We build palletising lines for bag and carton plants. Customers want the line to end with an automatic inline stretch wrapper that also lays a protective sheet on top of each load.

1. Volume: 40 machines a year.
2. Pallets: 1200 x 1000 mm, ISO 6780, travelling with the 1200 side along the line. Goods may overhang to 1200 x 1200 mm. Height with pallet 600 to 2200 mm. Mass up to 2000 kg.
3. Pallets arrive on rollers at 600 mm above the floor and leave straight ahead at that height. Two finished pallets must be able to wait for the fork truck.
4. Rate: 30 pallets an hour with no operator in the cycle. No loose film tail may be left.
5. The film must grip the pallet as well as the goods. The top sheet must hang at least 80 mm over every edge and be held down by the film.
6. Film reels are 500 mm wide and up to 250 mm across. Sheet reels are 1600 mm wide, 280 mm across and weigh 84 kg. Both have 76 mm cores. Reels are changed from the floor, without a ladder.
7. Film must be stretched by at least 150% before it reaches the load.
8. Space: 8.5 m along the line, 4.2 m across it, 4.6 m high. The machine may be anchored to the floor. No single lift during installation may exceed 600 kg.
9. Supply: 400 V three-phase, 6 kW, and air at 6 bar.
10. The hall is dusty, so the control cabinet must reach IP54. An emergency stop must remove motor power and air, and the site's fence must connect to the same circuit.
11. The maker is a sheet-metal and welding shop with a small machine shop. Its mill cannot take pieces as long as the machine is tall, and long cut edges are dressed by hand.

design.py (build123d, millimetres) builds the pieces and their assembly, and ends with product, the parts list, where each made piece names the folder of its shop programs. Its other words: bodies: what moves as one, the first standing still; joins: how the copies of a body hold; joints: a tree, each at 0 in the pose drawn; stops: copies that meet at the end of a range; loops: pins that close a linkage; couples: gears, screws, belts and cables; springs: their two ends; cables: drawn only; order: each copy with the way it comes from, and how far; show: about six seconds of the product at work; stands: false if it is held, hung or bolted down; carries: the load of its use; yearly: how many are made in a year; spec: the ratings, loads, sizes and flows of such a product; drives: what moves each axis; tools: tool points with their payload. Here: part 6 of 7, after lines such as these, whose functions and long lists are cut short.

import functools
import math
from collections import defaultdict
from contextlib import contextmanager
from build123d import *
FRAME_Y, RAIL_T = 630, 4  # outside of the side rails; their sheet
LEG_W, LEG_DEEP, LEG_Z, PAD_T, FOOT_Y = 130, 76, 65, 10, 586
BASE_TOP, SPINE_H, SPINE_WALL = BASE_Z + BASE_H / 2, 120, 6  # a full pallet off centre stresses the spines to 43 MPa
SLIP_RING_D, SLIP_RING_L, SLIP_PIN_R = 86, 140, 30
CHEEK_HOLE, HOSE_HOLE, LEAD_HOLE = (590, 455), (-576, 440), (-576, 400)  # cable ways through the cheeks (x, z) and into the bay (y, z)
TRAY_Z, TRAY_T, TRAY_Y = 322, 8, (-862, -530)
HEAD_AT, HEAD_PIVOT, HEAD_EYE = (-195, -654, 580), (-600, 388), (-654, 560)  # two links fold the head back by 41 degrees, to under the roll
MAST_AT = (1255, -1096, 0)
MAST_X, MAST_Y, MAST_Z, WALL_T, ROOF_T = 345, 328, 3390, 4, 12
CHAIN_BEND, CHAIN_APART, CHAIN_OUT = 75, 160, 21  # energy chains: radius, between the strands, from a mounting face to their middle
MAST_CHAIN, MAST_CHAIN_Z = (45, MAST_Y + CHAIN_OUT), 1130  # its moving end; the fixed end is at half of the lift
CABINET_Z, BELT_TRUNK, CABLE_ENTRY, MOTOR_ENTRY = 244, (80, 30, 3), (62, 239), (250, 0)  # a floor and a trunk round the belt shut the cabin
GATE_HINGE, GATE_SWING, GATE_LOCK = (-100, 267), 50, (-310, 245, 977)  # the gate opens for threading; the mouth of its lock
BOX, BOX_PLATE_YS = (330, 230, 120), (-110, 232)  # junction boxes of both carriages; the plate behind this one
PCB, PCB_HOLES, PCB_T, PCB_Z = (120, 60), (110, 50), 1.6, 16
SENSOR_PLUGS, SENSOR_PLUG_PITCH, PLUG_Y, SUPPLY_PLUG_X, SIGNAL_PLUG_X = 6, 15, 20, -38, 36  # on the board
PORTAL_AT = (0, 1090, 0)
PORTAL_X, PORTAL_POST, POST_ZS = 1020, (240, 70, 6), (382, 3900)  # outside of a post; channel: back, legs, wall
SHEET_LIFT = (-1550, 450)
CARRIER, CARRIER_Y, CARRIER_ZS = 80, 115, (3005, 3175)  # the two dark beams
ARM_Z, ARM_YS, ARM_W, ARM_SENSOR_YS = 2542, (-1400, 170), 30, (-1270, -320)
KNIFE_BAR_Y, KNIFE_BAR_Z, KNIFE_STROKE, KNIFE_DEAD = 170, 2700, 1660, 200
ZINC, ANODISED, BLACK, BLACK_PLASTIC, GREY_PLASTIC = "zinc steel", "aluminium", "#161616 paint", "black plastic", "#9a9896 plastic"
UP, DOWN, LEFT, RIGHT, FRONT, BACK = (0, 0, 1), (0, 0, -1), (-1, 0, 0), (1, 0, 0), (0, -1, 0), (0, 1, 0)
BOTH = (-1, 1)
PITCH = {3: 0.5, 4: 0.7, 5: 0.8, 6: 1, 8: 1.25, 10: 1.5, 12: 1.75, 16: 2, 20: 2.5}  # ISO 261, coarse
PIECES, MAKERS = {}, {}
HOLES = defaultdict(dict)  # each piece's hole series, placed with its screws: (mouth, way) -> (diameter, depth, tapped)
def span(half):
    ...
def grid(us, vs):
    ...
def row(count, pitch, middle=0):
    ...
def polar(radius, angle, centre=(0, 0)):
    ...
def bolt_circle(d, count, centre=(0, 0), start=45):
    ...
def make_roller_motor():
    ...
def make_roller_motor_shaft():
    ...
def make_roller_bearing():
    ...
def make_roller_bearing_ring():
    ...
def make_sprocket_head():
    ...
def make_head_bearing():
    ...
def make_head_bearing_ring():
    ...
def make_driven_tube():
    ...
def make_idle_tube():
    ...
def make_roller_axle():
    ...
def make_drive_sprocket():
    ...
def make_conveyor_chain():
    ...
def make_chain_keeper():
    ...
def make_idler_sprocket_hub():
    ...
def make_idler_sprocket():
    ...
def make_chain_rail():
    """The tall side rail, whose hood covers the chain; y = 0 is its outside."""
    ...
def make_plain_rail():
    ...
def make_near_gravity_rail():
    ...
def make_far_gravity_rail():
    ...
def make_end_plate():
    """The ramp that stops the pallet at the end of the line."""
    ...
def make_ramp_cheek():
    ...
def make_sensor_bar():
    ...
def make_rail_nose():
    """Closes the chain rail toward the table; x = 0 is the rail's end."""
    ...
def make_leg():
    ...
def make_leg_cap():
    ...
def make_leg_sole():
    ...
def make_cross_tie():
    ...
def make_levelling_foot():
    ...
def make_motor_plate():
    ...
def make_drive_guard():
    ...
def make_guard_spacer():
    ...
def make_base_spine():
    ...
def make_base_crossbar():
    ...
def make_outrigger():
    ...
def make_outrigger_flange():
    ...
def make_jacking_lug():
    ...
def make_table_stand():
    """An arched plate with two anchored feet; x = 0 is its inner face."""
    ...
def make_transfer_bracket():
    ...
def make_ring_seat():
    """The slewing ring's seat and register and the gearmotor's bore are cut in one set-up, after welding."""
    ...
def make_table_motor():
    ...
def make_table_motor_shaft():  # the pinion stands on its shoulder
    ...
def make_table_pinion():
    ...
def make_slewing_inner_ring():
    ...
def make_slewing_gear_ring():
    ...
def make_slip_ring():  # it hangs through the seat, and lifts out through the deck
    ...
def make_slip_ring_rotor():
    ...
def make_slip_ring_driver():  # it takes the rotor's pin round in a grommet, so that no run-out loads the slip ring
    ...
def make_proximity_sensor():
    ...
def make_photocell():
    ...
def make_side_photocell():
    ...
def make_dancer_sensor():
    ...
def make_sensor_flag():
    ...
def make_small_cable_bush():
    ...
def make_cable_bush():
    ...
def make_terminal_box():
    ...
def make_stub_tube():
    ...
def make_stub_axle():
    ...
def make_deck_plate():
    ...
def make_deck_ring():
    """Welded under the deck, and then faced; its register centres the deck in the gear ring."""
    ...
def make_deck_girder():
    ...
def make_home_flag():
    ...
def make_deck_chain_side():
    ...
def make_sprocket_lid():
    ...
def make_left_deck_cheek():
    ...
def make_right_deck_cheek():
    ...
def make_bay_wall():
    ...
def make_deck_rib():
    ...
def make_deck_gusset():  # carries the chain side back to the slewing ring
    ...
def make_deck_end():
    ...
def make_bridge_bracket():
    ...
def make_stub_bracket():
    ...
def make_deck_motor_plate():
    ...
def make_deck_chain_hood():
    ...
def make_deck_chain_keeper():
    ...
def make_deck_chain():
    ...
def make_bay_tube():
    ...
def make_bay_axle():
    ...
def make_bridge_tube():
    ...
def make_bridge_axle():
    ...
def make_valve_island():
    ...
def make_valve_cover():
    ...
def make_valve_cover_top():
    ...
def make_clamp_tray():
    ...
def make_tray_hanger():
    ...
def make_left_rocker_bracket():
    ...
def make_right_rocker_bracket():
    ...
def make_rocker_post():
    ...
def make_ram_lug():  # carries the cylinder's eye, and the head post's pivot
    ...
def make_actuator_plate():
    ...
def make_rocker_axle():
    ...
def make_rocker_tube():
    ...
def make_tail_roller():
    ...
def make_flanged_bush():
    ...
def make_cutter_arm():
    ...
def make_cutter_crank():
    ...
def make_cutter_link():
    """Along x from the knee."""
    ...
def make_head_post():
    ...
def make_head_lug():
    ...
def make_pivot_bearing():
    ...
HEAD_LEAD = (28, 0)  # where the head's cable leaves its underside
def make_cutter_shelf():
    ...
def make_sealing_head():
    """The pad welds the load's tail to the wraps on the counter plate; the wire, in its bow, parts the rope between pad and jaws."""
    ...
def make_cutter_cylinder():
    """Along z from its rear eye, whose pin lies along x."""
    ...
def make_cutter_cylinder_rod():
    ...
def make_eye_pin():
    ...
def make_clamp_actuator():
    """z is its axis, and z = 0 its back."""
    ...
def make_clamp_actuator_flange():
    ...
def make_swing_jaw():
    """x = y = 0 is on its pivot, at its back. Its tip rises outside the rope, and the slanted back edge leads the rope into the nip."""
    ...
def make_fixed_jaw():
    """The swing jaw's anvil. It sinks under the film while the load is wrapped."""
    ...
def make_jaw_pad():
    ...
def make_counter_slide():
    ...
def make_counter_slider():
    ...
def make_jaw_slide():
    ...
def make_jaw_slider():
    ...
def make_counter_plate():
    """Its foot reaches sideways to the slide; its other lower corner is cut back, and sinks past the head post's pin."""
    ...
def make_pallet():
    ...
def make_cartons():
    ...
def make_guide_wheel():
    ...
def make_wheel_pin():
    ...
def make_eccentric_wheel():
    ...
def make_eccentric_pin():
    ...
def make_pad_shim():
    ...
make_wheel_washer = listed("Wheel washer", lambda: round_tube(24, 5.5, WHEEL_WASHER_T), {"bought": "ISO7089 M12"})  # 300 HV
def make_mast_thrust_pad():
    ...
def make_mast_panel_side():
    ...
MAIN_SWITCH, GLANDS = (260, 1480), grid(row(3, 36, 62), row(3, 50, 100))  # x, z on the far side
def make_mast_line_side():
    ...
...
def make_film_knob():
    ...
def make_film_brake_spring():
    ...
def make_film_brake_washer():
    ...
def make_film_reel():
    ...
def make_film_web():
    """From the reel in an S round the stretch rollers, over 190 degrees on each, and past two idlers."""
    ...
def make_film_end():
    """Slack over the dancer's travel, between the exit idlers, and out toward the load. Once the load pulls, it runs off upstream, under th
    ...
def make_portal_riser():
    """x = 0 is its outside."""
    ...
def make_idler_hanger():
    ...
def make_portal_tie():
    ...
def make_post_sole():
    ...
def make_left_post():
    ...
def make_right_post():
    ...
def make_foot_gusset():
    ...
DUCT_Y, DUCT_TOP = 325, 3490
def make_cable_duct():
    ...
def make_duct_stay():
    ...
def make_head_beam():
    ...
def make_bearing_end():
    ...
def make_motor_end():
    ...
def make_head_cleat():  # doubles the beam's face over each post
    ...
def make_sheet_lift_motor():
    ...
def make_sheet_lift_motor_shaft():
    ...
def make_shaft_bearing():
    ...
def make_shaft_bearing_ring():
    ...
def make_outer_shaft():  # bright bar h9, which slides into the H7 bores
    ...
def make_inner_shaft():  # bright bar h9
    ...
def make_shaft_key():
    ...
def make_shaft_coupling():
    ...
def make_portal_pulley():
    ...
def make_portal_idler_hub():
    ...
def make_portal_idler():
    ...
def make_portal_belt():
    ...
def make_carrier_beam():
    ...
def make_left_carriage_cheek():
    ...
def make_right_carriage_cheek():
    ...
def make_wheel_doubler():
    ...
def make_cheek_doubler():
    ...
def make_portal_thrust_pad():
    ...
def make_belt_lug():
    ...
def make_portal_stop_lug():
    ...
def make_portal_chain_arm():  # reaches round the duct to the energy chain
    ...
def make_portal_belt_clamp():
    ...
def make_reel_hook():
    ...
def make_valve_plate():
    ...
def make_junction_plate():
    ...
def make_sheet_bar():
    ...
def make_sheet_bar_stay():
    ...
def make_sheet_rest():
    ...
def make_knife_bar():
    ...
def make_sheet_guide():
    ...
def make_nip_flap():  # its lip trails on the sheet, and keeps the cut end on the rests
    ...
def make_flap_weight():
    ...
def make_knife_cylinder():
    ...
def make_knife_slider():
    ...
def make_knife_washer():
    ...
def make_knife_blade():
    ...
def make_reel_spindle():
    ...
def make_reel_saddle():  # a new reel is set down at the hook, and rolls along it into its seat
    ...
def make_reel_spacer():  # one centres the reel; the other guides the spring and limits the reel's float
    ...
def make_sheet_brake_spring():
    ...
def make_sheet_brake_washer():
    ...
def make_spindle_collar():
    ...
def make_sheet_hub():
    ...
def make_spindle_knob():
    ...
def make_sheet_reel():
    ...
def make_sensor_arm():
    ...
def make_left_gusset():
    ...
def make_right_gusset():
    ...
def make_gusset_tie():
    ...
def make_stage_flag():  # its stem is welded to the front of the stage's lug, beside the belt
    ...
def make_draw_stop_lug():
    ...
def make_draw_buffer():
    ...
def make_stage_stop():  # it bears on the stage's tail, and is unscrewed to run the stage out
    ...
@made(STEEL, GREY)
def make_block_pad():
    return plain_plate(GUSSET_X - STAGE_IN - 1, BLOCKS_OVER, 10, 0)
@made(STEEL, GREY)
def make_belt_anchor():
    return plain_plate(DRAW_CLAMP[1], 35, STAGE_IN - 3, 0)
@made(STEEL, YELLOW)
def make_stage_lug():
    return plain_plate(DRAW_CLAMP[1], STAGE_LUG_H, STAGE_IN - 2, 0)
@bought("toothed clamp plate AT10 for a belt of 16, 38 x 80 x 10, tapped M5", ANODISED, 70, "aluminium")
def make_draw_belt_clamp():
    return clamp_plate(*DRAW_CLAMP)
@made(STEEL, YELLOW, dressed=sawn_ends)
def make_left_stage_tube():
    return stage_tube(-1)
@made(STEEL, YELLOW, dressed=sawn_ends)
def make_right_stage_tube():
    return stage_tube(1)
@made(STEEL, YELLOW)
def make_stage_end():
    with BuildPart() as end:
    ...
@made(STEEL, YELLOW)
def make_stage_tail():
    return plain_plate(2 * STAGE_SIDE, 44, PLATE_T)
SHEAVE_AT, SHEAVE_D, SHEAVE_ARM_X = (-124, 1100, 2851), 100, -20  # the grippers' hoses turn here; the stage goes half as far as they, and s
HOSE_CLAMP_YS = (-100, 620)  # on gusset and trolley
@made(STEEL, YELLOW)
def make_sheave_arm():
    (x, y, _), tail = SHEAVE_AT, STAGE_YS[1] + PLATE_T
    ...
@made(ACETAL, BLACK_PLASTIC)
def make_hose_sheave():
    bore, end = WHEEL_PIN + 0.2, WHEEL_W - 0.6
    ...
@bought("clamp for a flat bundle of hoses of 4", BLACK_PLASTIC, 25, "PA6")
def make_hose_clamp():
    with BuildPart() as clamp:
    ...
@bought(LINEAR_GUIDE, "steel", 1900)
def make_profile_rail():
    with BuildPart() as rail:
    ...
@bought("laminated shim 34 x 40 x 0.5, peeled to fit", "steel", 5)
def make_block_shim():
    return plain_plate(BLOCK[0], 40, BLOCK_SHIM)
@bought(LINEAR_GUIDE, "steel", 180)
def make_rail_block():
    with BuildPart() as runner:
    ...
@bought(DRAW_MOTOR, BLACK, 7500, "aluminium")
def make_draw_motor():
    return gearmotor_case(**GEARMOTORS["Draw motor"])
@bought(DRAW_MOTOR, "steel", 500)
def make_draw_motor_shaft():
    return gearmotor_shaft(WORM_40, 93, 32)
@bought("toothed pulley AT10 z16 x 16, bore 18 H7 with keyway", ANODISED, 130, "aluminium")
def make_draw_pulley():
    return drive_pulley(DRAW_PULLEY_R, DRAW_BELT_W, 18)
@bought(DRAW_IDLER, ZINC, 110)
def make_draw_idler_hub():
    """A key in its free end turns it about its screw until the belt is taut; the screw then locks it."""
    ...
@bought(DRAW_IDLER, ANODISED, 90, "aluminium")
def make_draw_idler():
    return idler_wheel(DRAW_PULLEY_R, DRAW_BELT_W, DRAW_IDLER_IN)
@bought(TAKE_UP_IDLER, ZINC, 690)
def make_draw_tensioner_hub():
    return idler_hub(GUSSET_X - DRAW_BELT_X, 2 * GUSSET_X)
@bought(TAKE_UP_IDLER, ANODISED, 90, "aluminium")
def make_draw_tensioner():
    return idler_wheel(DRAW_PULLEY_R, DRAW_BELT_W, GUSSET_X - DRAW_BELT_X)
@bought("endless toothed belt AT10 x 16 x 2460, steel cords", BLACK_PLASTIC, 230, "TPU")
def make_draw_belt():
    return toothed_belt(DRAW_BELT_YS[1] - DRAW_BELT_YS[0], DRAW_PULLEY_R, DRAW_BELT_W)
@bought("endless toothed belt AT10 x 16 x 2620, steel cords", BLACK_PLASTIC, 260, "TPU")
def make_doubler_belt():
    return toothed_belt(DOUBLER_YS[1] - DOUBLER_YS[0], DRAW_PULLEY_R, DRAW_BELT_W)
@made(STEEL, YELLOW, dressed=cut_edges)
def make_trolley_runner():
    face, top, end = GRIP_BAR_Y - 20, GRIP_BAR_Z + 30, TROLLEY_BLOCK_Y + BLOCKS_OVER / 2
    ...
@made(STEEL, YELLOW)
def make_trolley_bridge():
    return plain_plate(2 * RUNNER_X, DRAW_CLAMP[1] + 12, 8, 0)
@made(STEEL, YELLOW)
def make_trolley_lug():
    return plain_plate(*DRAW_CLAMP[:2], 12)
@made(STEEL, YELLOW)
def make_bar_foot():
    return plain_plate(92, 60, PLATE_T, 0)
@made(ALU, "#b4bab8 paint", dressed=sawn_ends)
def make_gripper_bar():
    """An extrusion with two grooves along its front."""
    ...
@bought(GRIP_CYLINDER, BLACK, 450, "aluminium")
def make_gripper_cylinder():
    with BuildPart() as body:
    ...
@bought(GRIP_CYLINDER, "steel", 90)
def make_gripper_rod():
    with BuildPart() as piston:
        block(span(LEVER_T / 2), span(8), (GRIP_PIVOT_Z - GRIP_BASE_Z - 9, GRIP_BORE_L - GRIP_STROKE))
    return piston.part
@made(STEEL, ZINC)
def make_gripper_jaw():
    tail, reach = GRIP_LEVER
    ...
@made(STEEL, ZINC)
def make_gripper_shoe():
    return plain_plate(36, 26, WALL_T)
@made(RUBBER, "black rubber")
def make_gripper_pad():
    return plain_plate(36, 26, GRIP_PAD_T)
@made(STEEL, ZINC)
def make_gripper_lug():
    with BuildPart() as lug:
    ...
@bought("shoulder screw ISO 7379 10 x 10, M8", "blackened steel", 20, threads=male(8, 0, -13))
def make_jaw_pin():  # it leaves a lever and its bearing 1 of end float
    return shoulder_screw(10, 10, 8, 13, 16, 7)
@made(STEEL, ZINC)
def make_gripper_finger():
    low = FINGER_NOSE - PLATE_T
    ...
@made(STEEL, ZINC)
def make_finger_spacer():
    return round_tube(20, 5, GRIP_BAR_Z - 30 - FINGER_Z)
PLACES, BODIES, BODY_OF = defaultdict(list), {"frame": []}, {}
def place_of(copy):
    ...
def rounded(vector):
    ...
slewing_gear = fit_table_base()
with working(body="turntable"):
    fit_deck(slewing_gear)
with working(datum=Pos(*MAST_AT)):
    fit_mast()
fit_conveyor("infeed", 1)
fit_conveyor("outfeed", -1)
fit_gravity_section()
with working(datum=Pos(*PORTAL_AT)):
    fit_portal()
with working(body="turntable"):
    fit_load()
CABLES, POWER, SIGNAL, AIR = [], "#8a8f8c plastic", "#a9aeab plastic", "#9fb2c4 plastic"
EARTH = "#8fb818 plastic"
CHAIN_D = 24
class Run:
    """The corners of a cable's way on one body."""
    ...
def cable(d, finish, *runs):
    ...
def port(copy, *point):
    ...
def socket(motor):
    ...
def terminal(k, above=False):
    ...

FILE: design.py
def wire_cabinet():
    front = MAST_AT[0] + 250  # the looms hang in this plane, before the switchgear

    def link(d, finish, first, second, rise):
        """A bow between two terminals that look up, or down."""
        z = (max if rise > 0 else min)(first.Z, second.Z) + rise
        cable(d, finish, Run(first).to(z=z).to(second.X, second.Y).to(*second))

    def loom(d, start, end, rise):
        cable(d, SIGNAL, start.to(x=front).to(z=end.Z + rise).to(end.X, end.Y).to(*end))

    breaker, supply = port("Circuit breaker-1", 0, 45, 30), port("Power supply-1", 20, -62.5, 70)
    cable(12, POWER, Run(port("Main switch-1", 0, 0, -70)).to(y=breaker.Y).to(x=breaker.X).to(*breaker))
    link(8, POWER, port("Circuit breaker-1", -10, -45, 30), port("Contactor-1", 0, -42.5, 30), -40)
    link(8, POWER, port("Contactor-1", 0, 42.5, 30), port("Contactor-2", 0, 42.5, 30), 40)
    link(6, POWER, port("Circuit breaker-1", 10, -45, 15), supply + (0, 8, 0), -40)
    bus = [port(f"Inverter-{k}", u, 75, 80) for k, u in grid((1, 3, 5, 7), (-28, 28)) + grid((8, 6, 4, 2), (28, -28))]
    cable(7, POWER, Run(port("Contactor-2", 0, -42.5, 30)).to(z=1095).to(bus[0].X, bus[0].Y - 55).to(z=bus[0].Z + 30).to(y=bus[0].Y).to(*bus[0]))
    for first, second in zip(bus[1::2], bus[2::2]):
        if abs(first.Z - second.Z) < 1:
            link(7, POWER, first, second, 30)
        else:
            cable(7, POWER, Run(first).to(z=first.Z + 30).to(y=first.Y + 55).to(z=second.Z + 30).to(y=second.Y).to(*second))
    for k in range(8):
        out, end = port(f"Inverter-{8 - k}", 20 - 40 * (k % 2), -75, 133), terminal(2 * k, True)
        run = Run(out) if k % 2 else Run(out).to(z=out.Z - 40).to(x=out.X + 30, z=out.Z - 110)
        cable(7, POWER, run.to(z=end.Z + 55).to(end.X, end.Y).to(*end))
    link(5, SIGNAL, port("Power supply-1", -20, 62.5, 30), port("Fuse block-1", 5, 42.5, 30), 25)
    link(5, SIGNAL, port("Fuse block-1", -5, 42.5, 40), port("Safety relay-1", 0, 50, 60), 25)
    link(5, SIGNAL, port("Fuse block-1", -15, 42.5, 30), port("Plc-1", 100, 50, 30), 25)
    link(4, SIGNAL, port("Safety relay-1", -15, -50, 30), port("Plc-1", 90, -50, 30), -25)
    cable(5, SIGNAL, Run(port("Fuse block-1", 0, -42.5, 30)).to(z=1500).into(port("Contactor-1", 16, 42.5, 45), UP, 120))
    link(5, SIGNAL, port("Contactor-1", 16, -42.5, 55), port("Contactor-2", 16, -42.5, 55), -25)
    link(5, SIGNAL, port("Contactor-2", -16, 42.5, 45), port("Heater relay-1", 0, 42.5, 45), 25)
    cable(4, SIGNAL, Run(port("Plc-1", 10, -50, 45)).into(port("Heater relay-1", -10, 42.5, 45), UP))
    for k, start in (13, port("Heater relay-1", 0, -42.5, 65)), (9, port("Contactor-2", -16, -42.5, 65)):
        cable(5, SIGNAL, Run(start).to(z=995).into(terminal(k, True), UP, 40))
    for resistor, u, inverter in (1, 55, 4), (2, -55, 6):
        cable(5, POWER, Run(port(f"Braking resistor-{resistor}", u, 0, 30)).into(port(f"Inverter-{inverter}", 0, 75, 60), UP, 65))
    for k in 1, 2:
        cable(4, SIGNAL, Run(port("Safety relay-1", 15 - 10 * k, -50, 60)).to(z=1500).into(port(f"Contactor-{k}", 0, 42.5, 60), UP, 120))
    cable(10, SIGNAL, Run(port("Plc-1", -80, -50, 40)).to(z=1650).to(x=MAST_AT[0] + 140, z=1500).to(z=985).into(terminal(17, True), UP, 77))
    loom(5, Run(port("Emergency stop-1", 0, 0, -42)).to(y=MAST_AT[1] - 200), port("Safety relay-1", -15, -50, 60), -60)
    cable(4, SIGNAL, Run(port("Door switch-1", 0, 0, 40)).to(x=front).into(port("Safety relay-1", 15, -50, 75), DOWN, 80))
    loom(6, Run(port("Touch panel-1", 0, 0, -45)).to(y=MAST_AT[1] - 215), port("Plc-1", -100, 50, 30), 45)
    loom(4, Run(port("Cabinet fan-1", 0, 0, 38)).to(y=MAST_AT[1] + 210), port("Power supply-1", 30, 62.5, 80), 35)
    for k, piece in enumerate(("Green button", "Red button", "Selector")):
        backs = [port(f"{piece}-{n}", 0, 0, -42) for n in (1, 2, 3)]
        for first, second in zip(backs, backs[1:]):
            cable(4, SIGNAL, Run(first + (0, 0, 4)).to(y=first.Y + 16).into(second - (0, 0, 4), BACK, 16))
        cable(4, SIGNAL, Run(backs[2] + (0, 0, 4)).to(y=backs[2].Y + 30).to(z=1560).into(port("Plc-1", -110 + 10 * k, -50, 45), DOWN))
    cable(5, EARTH, Run(port("Earth lug-1", 16, 0, 3.5)).to(z=terminal(1, True).Z + 45).into(terminal(1, True), UP))
    on_wall, on_door = [port(f"Cable clamp-{k}", 0, 0, 3.6) for k in (1, 2)]
    cable(5, EARTH, Run(terminal(15, True)).to(z=on_wall.Z + 40).to(on_wall.X, on_wall.Y).to(z=on_wall.Z - 20),
          Run(on_door - (0, 0, 20), "door").to(z=port("Earth lug-2", 16, 0, 0).Z))
    low, high = [port(f"Proximity sensor-{k}", 0, -12, 22) for k in (3, 4)]
    cable(4, SIGNAL, Run(low).to(y=MAST_AT[1] + SENSOR_HOLE_Y).to(x=terminal(0).X).to(z=620).into(terminal(10), DOWN, 90))
    loom(4, Run(high).to(y=MAST_AT[1] + SENSOR_HOLE_Y), port("Plc-1", 60, 50, 45), 45)
    cable(10, POWER, Run(terminal(9)).to(z=760).via(MAST_AT, (*MOTOR_ENTRY, 420)).to(z=socket("Film lift motor-1")[0].Z).into(*socket("Film lift motor-1"), 65))


def outlet(k, start=None):
    """From the terminals down and out through a gland in the mast's foot."""
    gland = Vector(MAST_AT) + (GLANDS[k][0], MAST_Y, GLANDS[k][1])
    return (start or Run(terminal(k))).to(z=760).to(*port("Cable entry-1", *ENTRY_HOLES[k], 180)).to(z=gland.Z).to(y=gland.Y + 60)


LANE_Z = 180  # cables are tied under the frames at this height


def under_line(k, y, lower=0):
    """On from a gland to its lane under the outfeed."""
    run = outlet(k)
    return run.to(run.corners[-1].X - 12 * (k % 3), -560, LANE_Z - lower).to(y=y)


def up_the_duct(run, d, z):
    """Down to the floor, round the right foot of the portal, and into its cable duct."""
    return run.to(y=FRAME_Y, z=d / 2).to(y=1530).to(x=870).to(y=PORTAL_AT[1] + DUCT_Y, z=450).to(x=PORTAL_X - 23).to(z=z)


def wire_line():
    cable(14, POWER, outlet(8, Run(port("Main switch-1", 0, 9.5, -55))))
    cable(5, SIGNAL, outlet(5).to(z=330).into(port("Air unit-1", 50, 0, 45), LEFT, 30))
    cable(10, POWER, under_line(6, -400).to(x=2000).into(*socket("Roller motor-3"), 90))
    cable(10, POWER, under_line(1, -100).to(x=-1750).to(y=-490).into(*socket("Roller motor-2"), 134))
    cable(10, POWER, under_line(4, socket("Table motor-1")[0].Y, 20).to(x=260).into(*socket("Table motor-1"), 110))
    cable(12, POWER, under_line(0, 0).to(x=SLIP_RING_D / 2))
    cable(8, SIGNAL, under_line(2, -250, 20).to(x=800).to(y=-480).to(z=port("Terminal box-1", 0, -55, 0).Z))
    for k in 1, 2:
        start, end = port("Terminal box-1", -68, 46, 28 - 8 * k), port(f"Proximity sensor-{k}", 0, -12, 6)
        way = -Plane(place_of(f"Proximity sensor-{k}")).y_dir
        cable(4, SIGNAL, Run(start).to(x=670).to(x=620, z=BASE_TOP + 3).to(x=430 + 6 * k).to(y=end.Y + 45 * way.Y).into(end, way))
    for k, s in zip((3, 4, 5), (-1, 1, 2)):
        end, beside = port(f"Photocell-{k}", -21, 0, 20), LEG_W / 2
        run = Run(port("Terminal box-1", 12 * k - 60, -55, 30)).to(z=LANE_Z - 30).to(y=-200 + 10 * s).to(x=end.X - beside)
        cable(4, SIGNAL, run.to(z=end.Z).to(x=end.X).to(*end))
    air = [Run(port("Air unit-1", -50, v, 32)).to(x=1560 + v).to(z=WALL_T + 4) for v in span(8)]
    cable(8, AIR, air[0].to(y=-660).to(y=-500, z=40).to(y=-200, z=LANE_Z - 18).to(y=0).to(x=SLIP_RING_D / 2))
    cable(10, POWER, up_the_duct(under_line(3, 400), 10, DUCT_TOP + 70).into(*socket("Sheet lift motor-1"), 130))

    fixed, moving = [port(f"Energy chain end-{k}", 0, 0, CHAIN_OUT) for k in (3, 4)]
    crown = moving.Z + SHEET_LIFT[1] / 2 + 50 + CHAIN_BEND
    over = lambda run: run.to(z=crown).turn_back(CHAIN_BEND, x=moving.X).to(z=crown - CHAIN_BEND - 10)
    cable(CHAIN_D, BLACK_PLASTIC, over(Run(fixed)), Run(moving + (0, 0, 30), "sheet lift").to(*moving))
    for d, finish, run, lane, end in (12, POWER, under_line(7, 400), -4, port("Cable gland-15", 0, 0, -14)), (8, AIR, air[1].to(y=400), 6, None):
        run.to(y=FRAME_Y, z=d / 2).to(y=1560 + 2 * lane).to(x=fixed.X).to(z=960).to(y=fixed.Y + lane)
        down = Run(moving + (0, lane, 30), "sheet lift").to(z=2775 + 2 * lane).to(y=PORTAL_AT[1] + 404).to(x=870).to(z=3058).to(y=1356)
        cable(d, finish, over(run), down.into(end, RIGHT, 110) if end else down.to(760, 1325, WINDOW_Z).to(x=-300).into(port("Valve island-2", -60, 35, 50), RIGHT))


def wire_deck():
    top = port("Slip ring rotor-1", 0, 0, 40).Z
    lead = lambda angle, z: Run((*polar(8, angle), top), "turntable").to(z=z)
    cable(10, POWER, lead(45, 442).to(80, 170).to(110, 260, 495).into(*socket("Roller motor-1"), 130))
    for d, finish, angle, z in (6, SIGNAL, 135, 460), (8, AIR, 225, 450):
        cable(d, finish, lead(angle, z).to(-200, -410).to(x=-CHEEK_HOLE[0]).to(y=-662).to(x=port("Valve island-1", -70, 0, 0).X))
    end = port("Photocell-1", 0, 12, 20)
    cable(4, SIGNAL, Run((0, 0, top), "turntable").to(z=460).to(300, 30, 440).to(x=400).to(end.X - 40, None, end.Z).to(x=end.X).to(*end))
    end, floor = port("Sealing head-1", *HEAD_LEAD, 0), TRAY_Z + 8
    to_post = lead(315, 425).to(-200, -410).to(x=-540).to(None, *LEAD_HOLE).to(x=end.X).to(z=floor + 10).to(y=end.Y).to(z=HEAD_PIVOT[1])
    cable(5, POWER, to_post, Run(end - (0, 0, 50), "head post").to(*end))

    # Each air drive has two hoses and one lead for its end sensors; they lie on the tray
    drives = (("Counter slide-1", RIGHT, [(18, -22, 20), (18, -8, 20), (18, -15, 50)]), ("Cutter cylinder-1", DOWN, [(0, -25, 170), (0, -25, 85), (11, -28, 150)]),
              ("Jaw slide-1", FRONT, [(-10, 8, 20), (10, 8, 20), (0, 8, 28)]), ("Clamp actuator-1", DOWN, [(10, -100, 50), (200, -100, 50), (150, -100, 50)]))
    ways = [(4, AIR, spot) for spot in bolt_circle(14, 8, HOSE_HOLE)], [(3, SIGNAL, spot) for spot in bolt_circle(12, 4, LEAD_HOLE)]
    for k, ((copy, way, ports), n) in enumerate(grid(drives, range(3))):
        (d, finish, (y, z)), end = ways[n // 2].pop(), port(copy, *ports[n])
        run = Run(port("Valve island-1", 8 * k - 44, -35, 14), "turntable").to(z=374).to(y=y).to(z=z).to(x=-244 + 5 * k)
        if way == RIGHT:
            cable(d, finish, run.to(z=min(end.Z, 345)).to(y=end.Y).into(end, way, 16) if n == 2 else run.to(z=end.Z).to(y=end.Y).to(*end))
        elif way == FRONT:
            cable(d, finish, run.to(z=floor).to(y=-660 - 5 * n).to(x=end.X, z=end.Z).to(*end))
        else:
            run = run.to(z=floor).to(y=min(end.Y, -680 - 5 * n)).to(x=end.X)
            cable(d, finish, (run.to(y=end.Y) if run.corners[-1].Y != end.Y else run).to(z=360), Run(end - (0, 0, 10), BODY_OF[copy]).to(*end))

def wire_box(box, sensors):
    """The incoming cores part in a junction box: supply and signals plug into the board, the others go straight on. Gives the starts of the outgoing cables."""
    body, (feed, motor, valves, bundle) = BODY_OF[box], BOX_GLAND_YS
    inside = lambda u, v, z=BOX_GLAND_Z: port(box, u, v, z)
    wall = 14 - BOX[0] / 2

    def plugged(u, v, high, y, z):
        run = Run(inside(u, v, PCB_Z + PCB_T + 7), body).to(*inside(u, v, high))
        return run.to(*inside(-70, v, high)).to(*inside(wall + 25, y, z)).to(*inside(wall, y, z))

    for u, high, dz in (SUPPLY_PLUG_X, 50, -3), (SIGNAL_PLUG_X, 58, 3):
        cable(5, SIGNAL, plugged(u, PLUG_Y, high, feed + 3, BOX_GLAND_Z + dz))
    for y, dz in (motor, 3), (valves, -3):
        cable(4, POWER, Run(inside(wall, feed - 3, BOX_GLAND_Z + dz), body).to(*inside(wall + 20, feed - 3, BOX_GLAND_Z + dz)).to(*inside(wall + 20, y)).to(*inside(wall, y)))
    spots = zip(row(SENSOR_PLUGS, SENSOR_PLUG_PITCH), bolt_circle(9, sensors, (bundle, BOX_GLAND_Z)))
    return [Run(inside(wall, y), body) for y in (motor, valves)] + [plugged(u, -PLUG_Y, 50 + 6 * k, *gland) for k, (u, gland) in enumerate(spots)]


def wire_film_carriage():
    # Its chain hangs in a loop on the mast's far side
    moving, fixed = [port(f"Energy chain end-{k}", 0, 0, CHAIN_OUT) for k in (1, 2)]
    foot, gland, entry = moving.Z - 50 - CHAIN_BEND, port("Cable gland-14", 0, 0, 0), port("Cable gland-1", 0, 0, -14)
    under = lambda run: run.to(z=foot).turn_back(CHAIN_BEND, x=moving.X).to(z=foot + CHAIN_BEND + 10)
    rising = lambda lane: Run(moving + (0, lane, -30), "film lift")
    cable(CHAIN_D, BLACK_PLASTIC, under(Run(fixed)), rising(0).to(*moving))
    feed = Run(terminal(11, True)).to(z=990).to(gland.X + 75, gland.Y - 200).to(z=gland.Z).to(x=gland.X).to(y=gland.Y + 60).to(z=gland.Z - 80).to(y=fixed.Y - 5, z=gland.Z - 180)
    cable(10, POWER, under(feed), rising(-5).to(z=entry.Z).to(x=entry.X).to(*entry))
    air = Run(port("Air unit-1", -50, 20, CHAIN_OUT + 5)).to(x=MAST_AT[0] + 315).to(z=fixed.Z + 100).to(x=fixed.X)
    cable(8, AIR, under(air), rising(5).to(z=moving.Z + 75).into(port("Roping valve-1", 0, -12, 20), UP, 63))

    motor, guards, photocell, dancer, roping = wire_box("Junction box-1", 3)
    end, way = socket("Stretch motor-1")
    cable(9, POWER, motor.to(y=-818).to(x=end.X).to(z=1135).to(y=end.Y - 45).into(end, way))
    valve = Run(guards.corners[0] + (3, 0, 3), "film lift").to(y=-700).to(z=MAST_CHAIN_Z)
    cable(4, SIGNAL, valve.to(x=port("Roping valve-1", -21, 0, 0).X))
    cable(4, SIGNAL, guards.via(MAST_AT, (-104, 270, 1230), (-104, 270, 1012), (-310, 270, 1012)).into(port("Gate switch-1", 0, -72, 15), UP, 20))
    beside = Run(port("Gate switch-1", -15, -32, 0), "film lift").via(MAST_AT, (-352, 213, GATE_LOCK[2]), (-352, 213, 370), (-325, 228, 370))
    cable(4, SIGNAL, beside.into(port("Crush bumper-1", -5, -185, 20), BACK, 28))

    # These cross to the gate over its hinge
    on_gate = lambda *point: Run(Vector(MAST_AT) + point, "film gate")
    over_hinge = lambda run: run.to(y=MAST_AT[1] + GATE_HINGE[1]).to(z=1150)
    end = port("Photocell-2", -21, 0, 22)
    cable(4, SIGNAL, over_hinge(photocell), on_gate(*GATE_HINGE, 1110).to(z=1036).via(MAST_AT, (-240, 325, 1036)).to(end.X, end.Y).to(*end))
    cable(4, SIGNAL, over_hinge(dancer), on_gate(-105, 272, 1110).to(z=1014).via(MAST_AT, (-218, 272, 1014)).into(port("Dancer sensor-1", 0, 12, 8), FRONT, 20))
    for k, finish in enumerate((SIGNAL, AIR, AIR)):
        z, end = 1014 - 6 * k, port("Roping slide-1", 10 - 10 * k, 8, 624 - 6 * k)
        start = Run(port("Roping valve-1", 12 * k - 18, 12, 30), "film lift").to(z=1100) if k else roping.to(y=-680).to(z=1100)
        cable(4, finish, start, on_gate(-66, 400, 1050).via(MAST_AT, (-66, 400, z), (-250, 394, z)).into(end, BACK, 45))


WINDOW_Z = 3000  # cables cross the sheet carriage through the gussets' windows


def wire_sheet_carriage():
    motor, valves, home, limit, *photocells = wire_box("Junction box-2", SENSOR_PLUGS)
    end, way = socket("Draw motor-1")
    cable(9, POWER, motor.to(x=730).to(y=1390).to(x=end.X).to(y=end.Y - 120, z=end.Z + 45).into(end, way))
    crossing = lambda run, k, x: run.to(x=705 + 8 * k).to(y=1335 + 6 * k).to(z=WINDOW_Z).to(x=x)
    cable(6, SIGNAL, crossing(valves, 0, -300).into(port("Valve island-2", -60, 35, 30), RIGHT))
    end = port("Proximity sensor-6", 0, 12, 15)
    cable(4, SIGNAL, crossing(home, 1, end.X + 32).to(z=end.Z).into(end, RIGHT, 32))
    gap_y = PORTAL_AT[1] + CARRIER_Y + CARRIER / 2 + 8  # between the beams and the knife bar
    for k, run in enumerate(photocells):
        s, end = BOTH[k // 2], port(f"Side photocell-{k + 1}", 15, -12, 10)
        drop_x = s * (880 - 6 * (k % 2))
        cable(4, SIGNAL, crossing(run, k + 2, drop_x).to(y=gap_y).to(z=ARM_Z).to(s * 899, gap_y - 150, ARM_Z + 5 * (k % 2)).to(y=end.Y + 90).into(end, (-s, 0, 0), 25))
    end = port("Proximity sensor-5", 0, 12, 15)
    cable(4, SIGNAL, crossing(limit, 6, 900).to(z=end.Z).to(y=end.Y - 52).into(end, FRONT, 52))
    for k, ((d, finish, beyond, front), s) in enumerate(grid(((4, AIR, 75, -20), (3, SIGNAL, 0, -23)), BOTH)):
        end = port("Knife cylinder-1", s * (KNIFE_STROKE / 2 + beyond), front, -21)
        run = Run(port("Valve island-2", 12 * k - 30, -35, 12), "sheet lift").to(x=-610 - 6 * k).to(z=2930)
        cable(d, finish, run.to(y=1290 + 6 * k, z=KNIFE_BAR_Z + 16).to(x=end.X).to(y=end.Y - 25).into(end, FRONT, 25))

    # To each gripper two hoses and a sensor lead, side by side round the sheave
    radius, turn = SHEAVE_D / 2 + 2, Vector(PORTAL_AT) + SHEAVE_AT
    for k, (s, (d, finish, height)) in enumerate(grid(BOTH, ((4, AIR, 15), (3, SIGNAL, 30), (4, AIR, 45)))):
        x, end = turn.X - 5.5 - 3.8 * k, port(f"Gripper cylinder-{1 + (s > 0)}", -s * 33, -18, height)
        fixed = Run(port("Valve island-2", 12 * k - 30, 35, 12), "sheet lift").to(x=-440).to(z=2940).to(y=900).to(x=x, z=turn.Z + radius).to(y=PORTAL_AT[1] + HOSE_CLAMP_YS[0] + 40)
        sheave = Run((x, turn.Y - 20, turn.Z + radius), "sheet draw").to(y=turn.Y + radius).turn_back(radius - 0.5, z=turn.Z - radius).to(y=turn.Y - 20)
        moving = Run((x, PORTAL_AT[1] + HOSE_CLAMP_YS[1] + 40, turn.Z - radius), "gripper trolley").to(y=end.Y).to(z=end.Z).to(*end)
        cable(d, finish, fixed, sheave, moving)


for wire in wire_cabinet, wire_line, wire_deck, wire_film_carriage, wire_sheet_carriage:
    wire()

for piece, entry in PIECES.items():  # the tapped holes of bought units
    for (mouth, way), (d, depth, tapped) in HOLES[piece].items():
        if tapped and "bought" in entry:
            entry.setdefault("threads", []).append({"male": False, "d": d, "pitch": PITCH[d], "from": mouth, "to": rounded(Vector(mouth) + Vector(way) * depth)})

if __name__ == "__main__":
    assembly = Compound(children=[
        *[place * make_roller_motor() for place in PLACES["Roller motor"]],  # Roller motor
        *[place * make_roller_motor_shaft() for place in PLACES["Roller motor shaft"]],  # Roller motor shaft
        *[place * make_roller_bearing() for place in PLACES["Roller bearing"]],  # Roller bearing
        *[place * make_roller_bearing_ring() for place in PLACES["Roller bearing ring"]],  # Roller bearing ring
        *[place * make_sprocket_head() for place in PLACES["Sprocket head"]],  # Sprocket head
        *[place * make_head_bearing() for place in PLACES["Head bearing"]],  # Head bearing
        *[place * make_head_bearing_ring() for place in PLACES["Head bearing ring"]],  # Head bearing ring
        *[place * make_driven_tube() for place in PLACES["Driven tube"]],  # Driven tube
        *[place * make_idle_tube() for place in PLACES["Idle tube"]],  # Idle tube
        *[place * make_roller_axle() for place in PLACES["Roller axle"]],  # Roller axle
        *[place * make_drive_sprocket() for place in PLACES["Drive sprocket"]],  # Drive sprocket
        *[place * make_conveyor_chain() for place in PLACES["Conveyor chain"]],  # Conveyor chain
        *[place * make_chain_keeper() for place in PLACES["Chain keeper"]],  # Chain keeper
        *[place * make_idler_sprocket_hub() for place in PLACES["Idler sprocket hub"]],  # Idler sprocket hub
        *[place * make_idler_sprocket() for place in PLACES["Idler sprocket"]],  # Idler sprocket
        *[place * make_chain_rail() for place in PLACES["Chain rail"]],  # Chain rail
        *[place * make_plain_rail() for place in PLACES["Plain rail"]],  # Plain rail
        *[place * make_near_gravity_rail() for place in PLACES["Near gravity rail"]],  # Near gravity rail
        *[place * make_far_gravity_rail() for place in PLACES["Far gravity rail"]],  # Far gravity rail
        *[place * make_end_plate() for place in PLACES["End plate"]],  # End plate
        *[place * make_ramp_cheek() for place in PLACES["Ramp cheek"]],  # Ramp cheek
        *[place * make_sensor_bar() for place in PLACES["Sensor bar"]],  # Sensor bar
        *[place * make_rail_nose() for place in PLACES["Rail nose"]],  # Rail nose
        *[place * make_leg() for place in PLACES["Leg"]],  # Leg
        *[place * make_leg_cap() for place in PLACES["Leg cap"]],  # Leg cap
        *[place * make_leg_sole() for place in PLACES["Leg sole"]],  # Leg sole
        *[place * make_cross_tie() for place in PLACES["Cross tie"]],  # Cross tie
        *[place * make_levelling_foot() for place in PLACES["Levelling foot"]],  # Levelling foot
        *[place * make_motor_plate() for place in PLACES["Motor plate"]],  # Motor plate
        *[place * make_drive_guard() for place in PLACES["Drive guard"]],  # Drive guard
        *[place * make_guard_spacer() for place in PLACES["Guard spacer"]],  # Guard spacer
        *[place * make_base_spine() for place in PLACES["Base spine"]],  # Base spine
        *[place * make_base_crossbar() for place in PLACES["Base crossbar"]],  # Base crossbar
        *[place * make_outrigger() for place in PLACES["Outrigger"]],  # Outrigger
        *[place * make_outrigger_flange() for place in PLACES["Outrigger flange"]],  # Outrigger flange
        *[place * make_jacking_lug() for place in PLACES["Jacking lug"]],  # Jacking lug
        *[place * make_table_stand() for place in PLACES["Table stand"]],  # Table stand
        *[place * make_transfer_bracket() for place in PLACES["Transfer bracket"]],  # Transfer bracket
        *[place * make_ring_seat() for place in PLACES["Ring seat"]],  # Ring seat
        *[place * make_table_motor() for place in PLACES["Table motor"]],  # Table motor
        *[place * make_table_motor_shaft() for place in PLACES["Table motor shaft"]],  # Table motor shaft
        *[place * make_table_pinion() for place in PLACES["Table pinion"]],  # Table pinion
        *[place * make_slewing_inner_ring() for place in PLACES["Slewing inner ring"]],  # Slewing inner ring
        *[place * make_slewing_gear_ring() for place in PLACES["Slewing gear ring"]],  # Slewing gear ring
        *[place * make_slip_ring() for place in PLACES["Slip ring"]],  # Slip ring
        *[place * make_slip_ring_rotor() for place in PLACES["Slip ring rotor"]],  # Slip ring rotor
        *[place * make_slip_ring_driver() for place in PLACES["Slip ring driver"]],  # Slip ring driver
        *[place * make_proximity_sensor() for place in PLACES["Proximity sensor"]],  # Proximity sensor
        *[place * make_photocell() for place in PLACES["Photocell"]],  # Photocell
        *[place * make_side_photocell() for place in PLACES["Side photocell"]],  # Side photocell
        *[place * make_dancer_sensor() for place in PLACES["Dancer sensor"]],  # Dancer sensor
        *[place * make_sensor_flag() for place in PLACES["Sensor flag"]],  # Sensor flag
        *[place * make_small_cable_bush() for place in PLACES["Small cable bush"]],  # Small cable bush
        *[place * make_cable_bush() for place in PLACES["Cable bush"]],  # Cable bush
        *[place * make_terminal_box() for place in PLACES["Terminal box"]],  # Terminal box
        *[place * make_stub_tube() for place in PLACES["Stub tube"]],  # Stub tube
        *[place * make_stub_axle() for place in PLACES["Stub axle"]],  # Stub axle
        *[place * make_deck_plate() for place in PLACES["Deck plate"]],  # Deck plate
        *[place * make_deck_ring() for place in PLACES["Deck ring"]],  # Deck ring
        *[place * make_deck_girder() for place in PLACES["Deck girder"]],  # Deck girder
        *[place * make_home_flag() for place in PLACES["Home flag"]],  # Home flag
        *[place * make_deck_chain_side() for place in PLACES["Deck chain side"]],  # Deck chain side
        *[place * make_sprocket_lid() for place in PLACES["Sprocket lid"]],  # Sprocket lid
        *[place * make_left_deck_cheek() for place in PLACES["Left deck cheek"]],  # Left deck cheek
        *[place * make_right_deck_cheek() for place in PLACES["Right deck cheek"]],  # Right deck cheek
        *[place * make_bay_wall() for place in PLACES["Bay wall"]],  # Bay wall
        *[place * make_deck_rib() for place in PLACES["Deck rib"]],  # Deck rib
        *[place * make_deck_gusset() for place in PLACES["Deck gusset"]],  # Deck gusset
        *[place * make_deck_end() for place in PLACES["Deck end"]],  # Deck end
        *[place * make_bridge_bracket() for place in PLACES["Bridge bracket"]],  # Bridge bracket
        *[place * make_stub_bracket() for place in PLACES["Stub bracket"]],  # Stub bracket
        *[place * make_deck_motor_plate() for place in PLACES["Deck motor plate"]],  # Deck motor plate
        *[place * make_deck_chain_hood() for place in PLACES["Deck chain hood"]],  # Deck chain hood
        *[place * make_deck_chain_keeper() for place in PLACES["Deck chain keeper"]],  # Deck chain keeper
        *[place * make_deck_chain() for place in PLACES["Deck chain"]],  # Deck chain
        *[place * make_bay_tube() for place in PLACES["Bay tube"]],  # Bay tube
        *[place * make_bay_axle() for place in PLACES["Bay axle"]],  # Bay axle
        *[place * make_bridge_tube() for place in PLACES["Bridge tube"]],  # Bridge tube
        *[place * make_bridge_axle() for place in PLACES["Bridge axle"]],  # Bridge axle
        *[place * make_valve_island() for place in PLACES["Valve island"]],  # Valve island
        *[place * make_valve_cover() for place in PLACES["Valve cover"]],  # Valve cover
        *[place * make_valve_cover_top() for place in PLACES["Valve cover top"]],  # Valve cover top
        *[place * make_clamp_tray() for place in PLACES["Clamp tray"]],  # Clamp tray
        *[place * make_tray_hanger() for place in PLACES["Tray hanger"]],  # Tray hanger
        *[place * make_left_rocker_bracket() for place in PLACES["Left rocker bracket"]],  # Left rocker bracket
        *[place * make_right_rocker_bracket() for place in PLACES["Right rocker bracket"]],  # Right rocker bracket
        *[place * make_rocker_post() for place in PLACES["Rocker post"]],  # Rocker post
        *[place * make_ram_lug() for place in PLACES["Ram lug"]],  # Ram lug
        *[place * make_actuator_plate() for place in PLACES["Actuator plate"]],  # Actuator plate
        *[place * make_rocker_axle() for place in PLACES["Rocker axle"]],  # Rocker axle
        *[place * make_rocker_tube() for place in PLACES["Rocker tube"]],  # Rocker tube
        *[place * make_tail_roller() for place in PLACES["Tail roller"]],  # Tail roller
        *[place * make_flanged_bush() for place in PLACES["Flanged bush"]],  # Flanged bush
        *[place * make_cutter_arm() for place in PLACES["Cutter arm"]],  # Cutter arm
        *[place * make_cutter_crank() for place in PLACES["Cutter crank"]],  # Cutter crank
        *[place * make_cutter_link() for place in PLACES["Cutter link"]],  # Cutter link
        *[place * make_head_post() for place in PLACES["Head post"]],  # Head post
        *[place * make_head_lug() for place in PLACES["Head lug"]],  # Head lug
        *[place * make_pivot_bearing() for place in PLACES["Pivot bearing"]],  # Pivot bearing
        *[place * make_cutter_shelf() for place in PLACES["Cutter shelf"]],  # Cutter shelf
        *[place * make_sealing_head() for place in PLACES["Sealing head"]],  # Sealing head
        *[place * make_cutter_cylinder() for place in PLACES["Cutter cylinder"]],  # Cutter cylinder
        *[place * make_cutter_cylinder_rod() for place in PLACES["Cutter cylinder rod"]],  # Cutter cylinder rod
        *[place * make_eye_pin() for place in PLACES["Eye pin"]],  # Eye pin
        *[place * make_clamp_actuator() for place in PLACES["Clamp actuator"]],  # Clamp actuator
        *[place * make_clamp_actuator_flange() for place in PLACES["Clamp actuator flange"]],  # Clamp actuator flange
        *[place * make_swing_jaw() for place in PLACES["Swing jaw"]],  # Swing jaw
        *[place * make_fixed_jaw() for place in PLACES["Fixed jaw"]],  # Fixed jaw
        *[place * make_jaw_pad() for place in PLACES["Jaw pad"]],  # Jaw pad
        *[place * make_counter_slide() for place in PLACES["Counter slide"]],  # Counter slide
        *[place * make_counter_slider() for place in PLACES["Counter slider"]],  # Counter slider
        *[place * make_jaw_slide() for place in PLACES["Jaw slide"]],  # Jaw slide
        *[place * make_jaw_slider() for place in PLACES["Jaw slider"]],  # Jaw slider
        *[place * make_counter_plate() for place in PLACES["Counter plate"]],  # Counter plate
        *[place * make_pallet() for place in PLACES["Pallet"]],  # Pallet
        *[place * make_cartons() for place in PLACES["Cartons"]],  # Cartons
        *[place * make_guide_wheel() for place in PLACES["Guide wheel"]],  # Guide wheel
        *[place * make_wheel_pin() for place in PLACES["Wheel pin"]],  # Wheel pin
        *[place * make_eccentric_wheel() for place in PLACES["Eccentric wheel"]],  # Eccentric wheel
        *[place * make_eccentric_pin() for place in PLACES["Eccentric pin"]],  # Eccentric pin
        *[place * make_pad_shim() for place in PLACES["Pad shim"]],  # Pad shim
        *[place * make_wheel_washer() for place in PLACES["Wheel washer"]],  # Wheel washer
        *[place * make_mast_thrust_pad() for place in PLACES["Mast thrust pad"]],  # Mast thrust pad
        *[place * make_mast_panel_side() for place in PLACES["Mast panel side"]],  # Mast panel side
        *[place * make_mast_line_side() for place in PLACES["Mast line side"]],  # Mast line side
        *[place * make_mast_face() for place in PLACES["Mast face"]],  # Mast face
        *[place * make_mast_back() for place in PLACES["Mast back"]],  # Mast back
        *[place * make_belt_trunk() for place in PLACES["Belt trunk"]],  # Belt trunk
        *[place * make_slot_cover() for place in PLACES["Slot cover"]],  # Slot cover
        *[place * make_cabinet_floor() for place in PLACES["Cabinet floor"]],  # Cabinet floor
        *[place * make_cable_entry() for place in PLACES["Cable entry"]],  # Cable entry
        *[place * make_inlet_filter() for place in PLACES["Inlet filter"]],  # Inlet filter
        *[place * make_mast_roof() for place in PLACES["Mast roof"]],  # Mast roof
        *[place * make_plinth_cover() for place in PLACES["Plinth cover"]],  # Plinth cover
        *[place * make_mast_guide() for place in PLACES["Mast guide"]],  # Mast guide
        *[place * make_face_rib() for place in PLACES["Face rib"]],  # Face rib
        *[place * make_pulley_bracket() for place in PLACES["Pulley bracket"]],  # Pulley bracket
        *[place * make_jack_lug() for place in PLACES["Jack lug"]],  # Jack lug
        *[place * make_lift_motor_plate() for place in PLACES["Lift motor plate"]],  # Lift motor plate
        *[place * make_lifting_eye() for place in PLACES["Lifting eye"]],  # Lifting eye
        *[place * make_buffer() for place in PLACES["Buffer"]],  # Buffer
        *[place * make_buffer_seat() for place in PLACES["Buffer seat"]],  # Buffer seat
        *[place * make_mast_stop_lug() for place in PLACES["Mast stop lug"]],  # Mast stop lug
        *[place * make_energy_chain_end() for place in PLACES["Energy chain end"]],  # Energy chain end
        *[place * make_film_lift_motor() for place in PLACES["Film lift motor"]],  # Film lift motor
        *[place * make_film_lift_motor_shaft() for place in PLACES["Film lift motor shaft"]],  # Film lift motor shaft
        *[place * make_mast_pulley() for place in PLACES["Mast pulley"]],  # Mast pulley
        *[place * make_mast_idler_hub() for place in PLACES["Mast idler hub"]],  # Mast idler hub
        *[place * make_mast_idler() for place in PLACES["Mast idler"]],  # Mast idler
        *[place * make_mast_belt() for place in PLACES["Mast belt"]],  # Mast belt
        *[place * make_cabinet_door() for place in PLACES["Cabinet door"]],  # Cabinet door
        *[place * make_door_end() for place in PLACES["Door end"]],  # Door end
        *[place * make_door_seal() for place in PLACES["Door seal"]],  # Door seal
        *[place * make_service_hatch() for place in PLACES["Service hatch"]],  # Service hatch
        *[place * make_hinge_frame_leaf() for place in PLACES["Hinge frame leaf"]],  # Hinge frame leaf
        *[place * make_hinge_door_leaf() for place in PLACES["Hinge door leaf"]],  # Hinge door leaf
        *[place * make_ring_nut() for place in PLACES["Ring nut"]],  # Ring nut
        *[place * make_door_lock() for place in PLACES["Door lock"]],  # Door lock
        *[place * make_door_lock_wing() for place in PLACES["Door lock wing"]],  # Door lock wing
        *[place * make_door_lock_tongue() for place in PLACES["Door lock tongue"]],  # Door lock tongue
        *[place * make_door_switch() for place in PLACES["Door switch"]],  # Door switch
        *[place * make_earth_lock_washer() for place in PLACES["Earth lock washer"]],  # Earth lock washer
        *[place * make_earth_lug() for place in PLACES["Earth lug"]],  # Earth lug
        *[place * make_cable_clamp() for place in PLACES["Cable clamp"]],  # Cable clamp
        *[place * make_green_button() for place in PLACES["Green button"]],  # Green button
        *[place * make_red_button() for place in PLACES["Red button"]],  # Red button
        *[place * make_selector() for place in PLACES["Selector"]],  # Selector
        *[place * make_emergency_stop() for place in PLACES["Emergency stop"]],  # Emergency stop
        *[place * make_stop_disc() for place in PLACES["Stop disc"]],  # Stop disc
        *[place * make_main_switch() for place in PLACES["Main switch"]],  # Main switch
        *[place * make_cable_gland() for place in PLACES["Cable gland"]],  # Cable gland
        *[place * make_touch_panel() for place in PLACES["Touch panel"]],  # Touch panel
        *[place * make_cabinet_fan() for place in PLACES["Cabinet fan"]],  # Cabinet fan
        *[place * make_mounting_plate() for place in PLACES["Mounting plate"]],  # Mounting plate
        *[place * make_plate_boss() for place in PLACES["Plate boss"]],  # Plate boss
        *[place * make_din_rail() for place in PLACES["Din rail"]],  # Din rail
        *[place * make_inverter() for place in PLACES["Inverter"]],  # Inverter
        *[place * make_plc() for place in PLACES["Plc"]],  # Plc
        *[place * make_power_supply() for place in PLACES["Power supply"]],  # Power supply
        *[place * make_safety_relay() for place in PLACES["Safety relay"]],  # Safety relay
        *[place * make_contactor() for place in PLACES["Contactor"]],  # Contactor
        *[place * make_circuit_breaker() for place in PLACES["Circuit breaker"]],  # Circuit breaker
        *[place * make_fuse_block() for place in PLACES["Fuse block"]],  # Fuse block
        *[place * make_heater_relay() for place in PLACES["Heater relay"]],  # Heater relay
        *[place * make_braking_resistor() for place in PLACES["Braking resistor"]],  # Braking resistor
        *[place * make_terminal_strip() for place in PLACES["Terminal strip"]],  # Terminal strip
        *[place * make_wiring_duct() for place in PLACES["Wiring duct"]],  # Wiring duct
        *[place * make_air_unit() for place in PLACES["Air unit"]],  # Air unit
        *[place * make_junction_box() for place in PLACES["Junction box"]],  # Junction box
        *[place * make_junction_box_lid() for place in PLACES["Junction box lid"]],  # Junction box lid
        *[place * make_sensor_board() for place in PLACES["Sensor board"]],  # Sensor board
        *[place * make_trolley_plate() for place in PLACES["Trolley plate"]],  # Trolley plate
        *[place * make_trolley_cheek() for place in PLACES["Trolley cheek"]],  # Trolley cheek
        *[place * make_belt_seat() for place in PLACES["Belt seat"]],  # Belt seat
        *[place * make_belt_clamp() for place in PLACES["Belt clamp"]],  # Belt clamp
        *[place * make_box_plate() for place in PLACES["Box plate"]],  # Box plate
        *[place * make_mast_chain_arm() for place in PLACES["Mast chain arm"]],  # Mast chain arm
        *[place * make_carriage_floor() for place in PLACES["Carriage floor"]],  # Carriage floor
        *[place * make_carriage_top() for place in PLACES["Carriage top"]],  # Carriage top
        *[place * make_crush_bumper() for place in PLACES["Crush bumper"]],  # Crush bumper
        *[place * make_carriage_guard() for place in PLACES["Carriage guard"]],  # Carriage guard
        *[place * make_carriage_web() for place in PLACES["Carriage web"]],  # Carriage web
        *[place * make_carriage_stile() for place in PLACES["Carriage stile"]],  # Carriage stile
        *[place * make_upper_gate_bar() for place in PLACES["Upper gate bar"]],  # Upper gate bar
        *[place * make_lower_gate_bar() for place in PLACES["Lower gate bar"]],  # Lower gate bar
        *[place * make_gate_post() for place in PLACES["Gate post"]],  # Gate post
        *[place * make_gate_hinge_lug() for place in PLACES["Gate hinge lug"]],  # Gate hinge lug
        *[place * make_gate_lock_arm() for place in PLACES["Gate lock arm"]],  # Gate lock arm
        *[place * make_gate_switch() for place in PLACES["Gate switch"]],  # Gate switch
        *[place * make_gate_switch_tongue() for place in PLACES["Gate switch tongue"]],  # Gate switch tongue
        *[place * make_roping_slide() for place in PLACES["Roping slide"]],  # Roping slide
        *[place * make_roping_slider() for place in PLACES["Roping slider"]],  # Roping slider
        *[place * make_roping_plate() for place in PLACES["Roping plate"]],  # Roping plate
        *[place * make_roping_spool() for place in PLACES["Roping spool"]],  # Roping spool
        *[place * make_spool_pin() for place in PLACES["Spool pin"]],  # Spool pin
        *[place * make_roping_valve() for place in PLACES["Roping valve"]],  # Roping valve
        *[place * make_photocell_stalk() for place in PLACES["Photocell stalk"]],  # Photocell stalk
        *[place * make_roping_finger() for place in PLACES["Roping finger"]],  # Roping finger
        *[place * make_carriage_post() for place in PLACES["Carriage post"]],  # Carriage post
        *[place * make_reel_post() for place in PLACES["Reel post"]],  # Reel post
        *[place * make_gate_axle() for place in PLACES["Gate axle"]],  # Gate axle
        *[place * make_film_idler() for place in PLACES["Film idler"]],  # Film idler
        *[place * make_gate_idler() for place in PLACES["Gate idler"]],  # Gate idler
        *[place * make_dancer_tube() for place in PLACES["Dancer tube"]],  # Dancer tube
        *[place * make_dancer_arm() for place in PLACES["Dancer arm"]],  # Dancer arm
        *[place * make_dancer_stop() for place in PLACES["Dancer stop"]],  # Dancer stop
        *[place * make_spring_tab() for place in PLACES["Spring tab"]],  # Spring tab
        *[place * make_spring_arm() for place in PLACES["Spring arm"]],  # Spring arm
        *[place * make_dancer_flag() for place in PLACES["Dancer flag"]],  # Dancer flag
        *[place * make_dancer_spring() for place in PLACES["Dancer spring"]],  # Dancer spring
        *[place * make_stretch_bearing() for place in PLACES["Stretch bearing"]],  # Stretch bearing
        *[place * make_stretch_bearing_ring() for place in PLACES["Stretch bearing ring"]],  # Stretch bearing ring
        *[place * make_stretch_core() for place in PLACES["Stretch core"]],  # Stretch core
        *[place * make_lower_journal() for place in PLACES["Lower journal"]],  # Lower journal
        *[place * make_upper_journal() for place in PLACES["Upper journal"]],  # Upper journal
        *[place * make_gear_key() for place in PLACES["Gear key"]],  # Gear key
        *[place * make_stretch_sleeve() for place in PLACES["Stretch sleeve"]],  # Stretch sleeve
        *[place * make_slow_gear() for place in PLACES["Slow gear"]],  # Slow gear
        *[place * make_fast_gear() for place in PLACES["Fast gear"]],  # Fast gear
        *[place * make_motor_gear() for place in PLACES["Motor gear"]],  # Motor gear
        *[place * make_motor_shelf() for place in PLACES["Motor shelf"]],  # Motor shelf
        *[place * make_gear_guard() for place in PLACES["Gear guard"]],  # Gear guard
        *[place * make_shelf_spacer() for place in PLACES["Shelf spacer"]],  # Shelf spacer
        *[place * make_shelf_dowel() for place in PLACES["Shelf dowel"]],  # Shelf dowel
        *[place * make_stretch_motor() for place in PLACES["Stretch motor"]],  # Stretch motor
        *[place * make_stretch_motor_shaft() for place in PLACES["Stretch motor shaft"]],  # Stretch motor shaft
        *[place * make_film_hub() for place in PLACES["Film hub"]],  # Film hub
        *[place * make_film_knob() for place in PLACES["Film knob"]],  # Film knob
        *[place * make_film_brake_spring() for place in PLACES["Film brake spring"]],  # Film brake spring
        *[place * make_film_brake_washer() for place in PLACES["Film brake washer"]],  # Film brake washer
        *[place * make_film_reel() for place in PLACES["Film reel"]],  # Film reel
        *[place * make_film_web() for place in PLACES["Film web"]],  # Film web
        *[place * make_film_end() for place in PLACES["Film end"]],  # Film end
        *[place * make_portal_riser() for place in PLACES["Portal riser"]],  # Portal riser
        *[place * make_idler_hanger() for place in PLACES["Idler hanger"]],  # Idler hanger
        *[place * make_portal_tie() for place in PLACES["Portal tie"]],  # Portal tie
        *[place * make_post_sole() for place in PLACES["Post sole"]],  # Post sole
        *[place * make_left_post() for place in PLACES["Left post"]],  # Left post
        *[place * make_right_post() for place in PLACES["Right post"]],  # Right post
        *[place * make_foot_gusset() for place in PLACES["Foot gusset"]],  # Foot gusset
        *[place * make_cable_duct() for place in PLACES["Cable duct"]],  # Cable duct
        *[place * make_duct_stay() for place in PLACES["Duct stay"]],  # Duct stay
        *[place * make_head_beam() for place in PLACES["Head beam"]],  # Head beam
        *[place * make_bearing_end() for place in PLACES["Bearing end"]],  # Bearing end
        *[place * make_motor_end() for place in PLACES["Motor end"]],  # Motor end
        *[place * make_head_cleat() for place in PLACES["Head cleat"]],  # Head cleat
        *[place * make_sheet_lift_motor() for place in PLACES["Sheet lift motor"]],  # Sheet lift motor
        *[place * make_sheet_lift_motor_shaft() for place in PLACES["Sheet lift motor shaft"]],  # Sheet lift motor shaft
        *[place * make_shaft_bearing() for place in PLACES["Shaft bearing"]],  # Shaft bearing
        *[place * make_shaft_bearing_ring() for place in PLACES["Shaft bearing ring"]],  # Shaft bearing ring
        *[place * make_outer_shaft() for place in PLACES["Outer shaft"]],  # Outer shaft
        *[place * make_inner_shaft() for place in PLACES["Inner shaft"]],  # Inner shaft
        *[place * make_shaft_key() for place in PLACES["Shaft key"]],  # Shaft key
        *[place * make_shaft_coupling() for place in PLACES["Shaft coupling"]],  # Shaft coupling
        *[place * make_portal_pulley() for place in PLACES["Portal pulley"]],  # Portal pulley
        *[place * make_portal_idler_hub() for place in PLACES["Portal idler hub"]],  # Portal idler hub
        *[place * make_portal_idler() for place in PLACES["Portal idler"]],  # Portal idler
        *[place * make_portal_belt() for place in PLACES["Portal belt"]],  # Portal belt
        *[place * make_carrier_beam() for place in PLACES["Carrier beam"]],  # Carrier beam
        *[place * make_left_carriage_cheek() for place in PLACES["Left carriage cheek"]],  # Left carriage cheek
        *[place * make_right_carriage_cheek() for place in PLACES["Right carriage cheek"]],  # Right carriage cheek
        *[place * make_wheel_doubler() for place in PLACES["Wheel doubler"]],  # Wheel doubler
        *[place * make_cheek_doubler() for place in PLACES["Cheek doubler"]],  # Cheek doubler
        *[place * make_portal_thrust_pad() for place in PLACES["Portal thrust pad"]],  # Portal thrust pad
        *[place * make_belt_lug() for place in PLACES["Belt lug"]],  # Belt lug
        *[place * make_portal_stop_lug() for place in PLACES["Portal stop lug"]],  # Portal stop lug
        *[place * make_portal_chain_arm() for place in PLACES["Portal chain arm"]],  # Portal chain arm
        *[place * make_portal_belt_clamp() for place in PLACES["Portal belt clamp"]],  # Portal belt clamp
        *[place * make_reel_hook() for place in PLACES["Reel hook"]],  # Reel hook
        *[place * make_valve_plate() for place in PLACES["Valve plate"]],  # Valve plate
        *[place * make_junction_plate() for place in PLACES["Junction plate"]],  # Junction plate
        *[place * make_sheet_bar() for place in PLACES["Sheet bar"]],  # Sheet bar
        *[place * make_sheet_bar_stay() for place in PLACES["Sheet bar stay"]],  # Sheet bar stay
        *[place * make_sheet_rest() for place in PLACES["Sheet rest"]],  # Sheet rest
        *[place * make_knife_bar() for place in PLACES["Knife bar"]],  # Knife bar
        *[place * make_sheet_guide() for place in PLACES["Sheet guide"]],  # Sheet guide
        *[place * make_nip_flap() for place in PLACES["Nip flap"]],  # Nip flap
        *[place * make_flap_weight() for place in PLACES["Flap weight"]],  # Flap weight
        *[place * make_knife_cylinder() for place in PLACES["Knife cylinder"]],  # Knife cylinder
        *[place * make_knife_slider() for place in PLACES["Knife slider"]],  # Knife slider
        *[place * make_knife_washer() for place in PLACES["Knife washer"]],  # Knife washer
        *[place * make_knife_blade() for place in PLACES["Knife blade"]],  # Knife blade
        *[place * make_reel_spindle() for place in PLACES["Reel spindle"]],  # Reel spindle
        *[place * make_reel_saddle() for place in PLACES["Reel saddle"]],  # Reel saddle
        *[place * make_reel_spacer() for place in PLACES["Reel spacer"]],  # Reel spacer
        *[place * make_sheet_brake_spring() for place in PLACES["Sheet brake spring"]],  # Sheet brake spring
        *[place * make_sheet_brake_washer() for place in PLACES["Sheet brake washer"]],  # Sheet brake washer
        *[place * make_spindle_collar() for place in PLACES["Spindle collar"]],  # Spindle collar
        *[place * make_sheet_hub() for place in PLACES["Sheet hub"]],  # Sheet hub
        *[place * make_spindle_knob() for place in PLACES["Spindle knob"]],  # Spindle knob
        *[place * make_sheet_reel() for place in PLACES["Sheet reel"]],  # Sheet reel
        *[place * make_sensor_arm() for place in PLACES["Sensor arm"]],  # Sensor arm
        *[place * make_left_gusset() for place in PLACES["Left gusset"]],  # Left gusset
        *[place * make_right_gusset() for place in PLACES["Right gusset"]],  # Right gusset
        *[place * make_gusset_tie() for place in PLACES["Gusset tie"]],  # Gusset tie
        *[place * make_stage_flag() for place in PLACES["Stage flag"]],  # Stage flag
        *[place * make_draw_stop_lug() for place in PLACES["Draw stop lug"]],  # Draw stop lug
        *[place * make_draw_buffer() for place in PLACES["Draw buffer"]],  # Draw buffer
        *[place * make_stage_stop() for place in PLACES["Stage stop"]],  # Stage stop
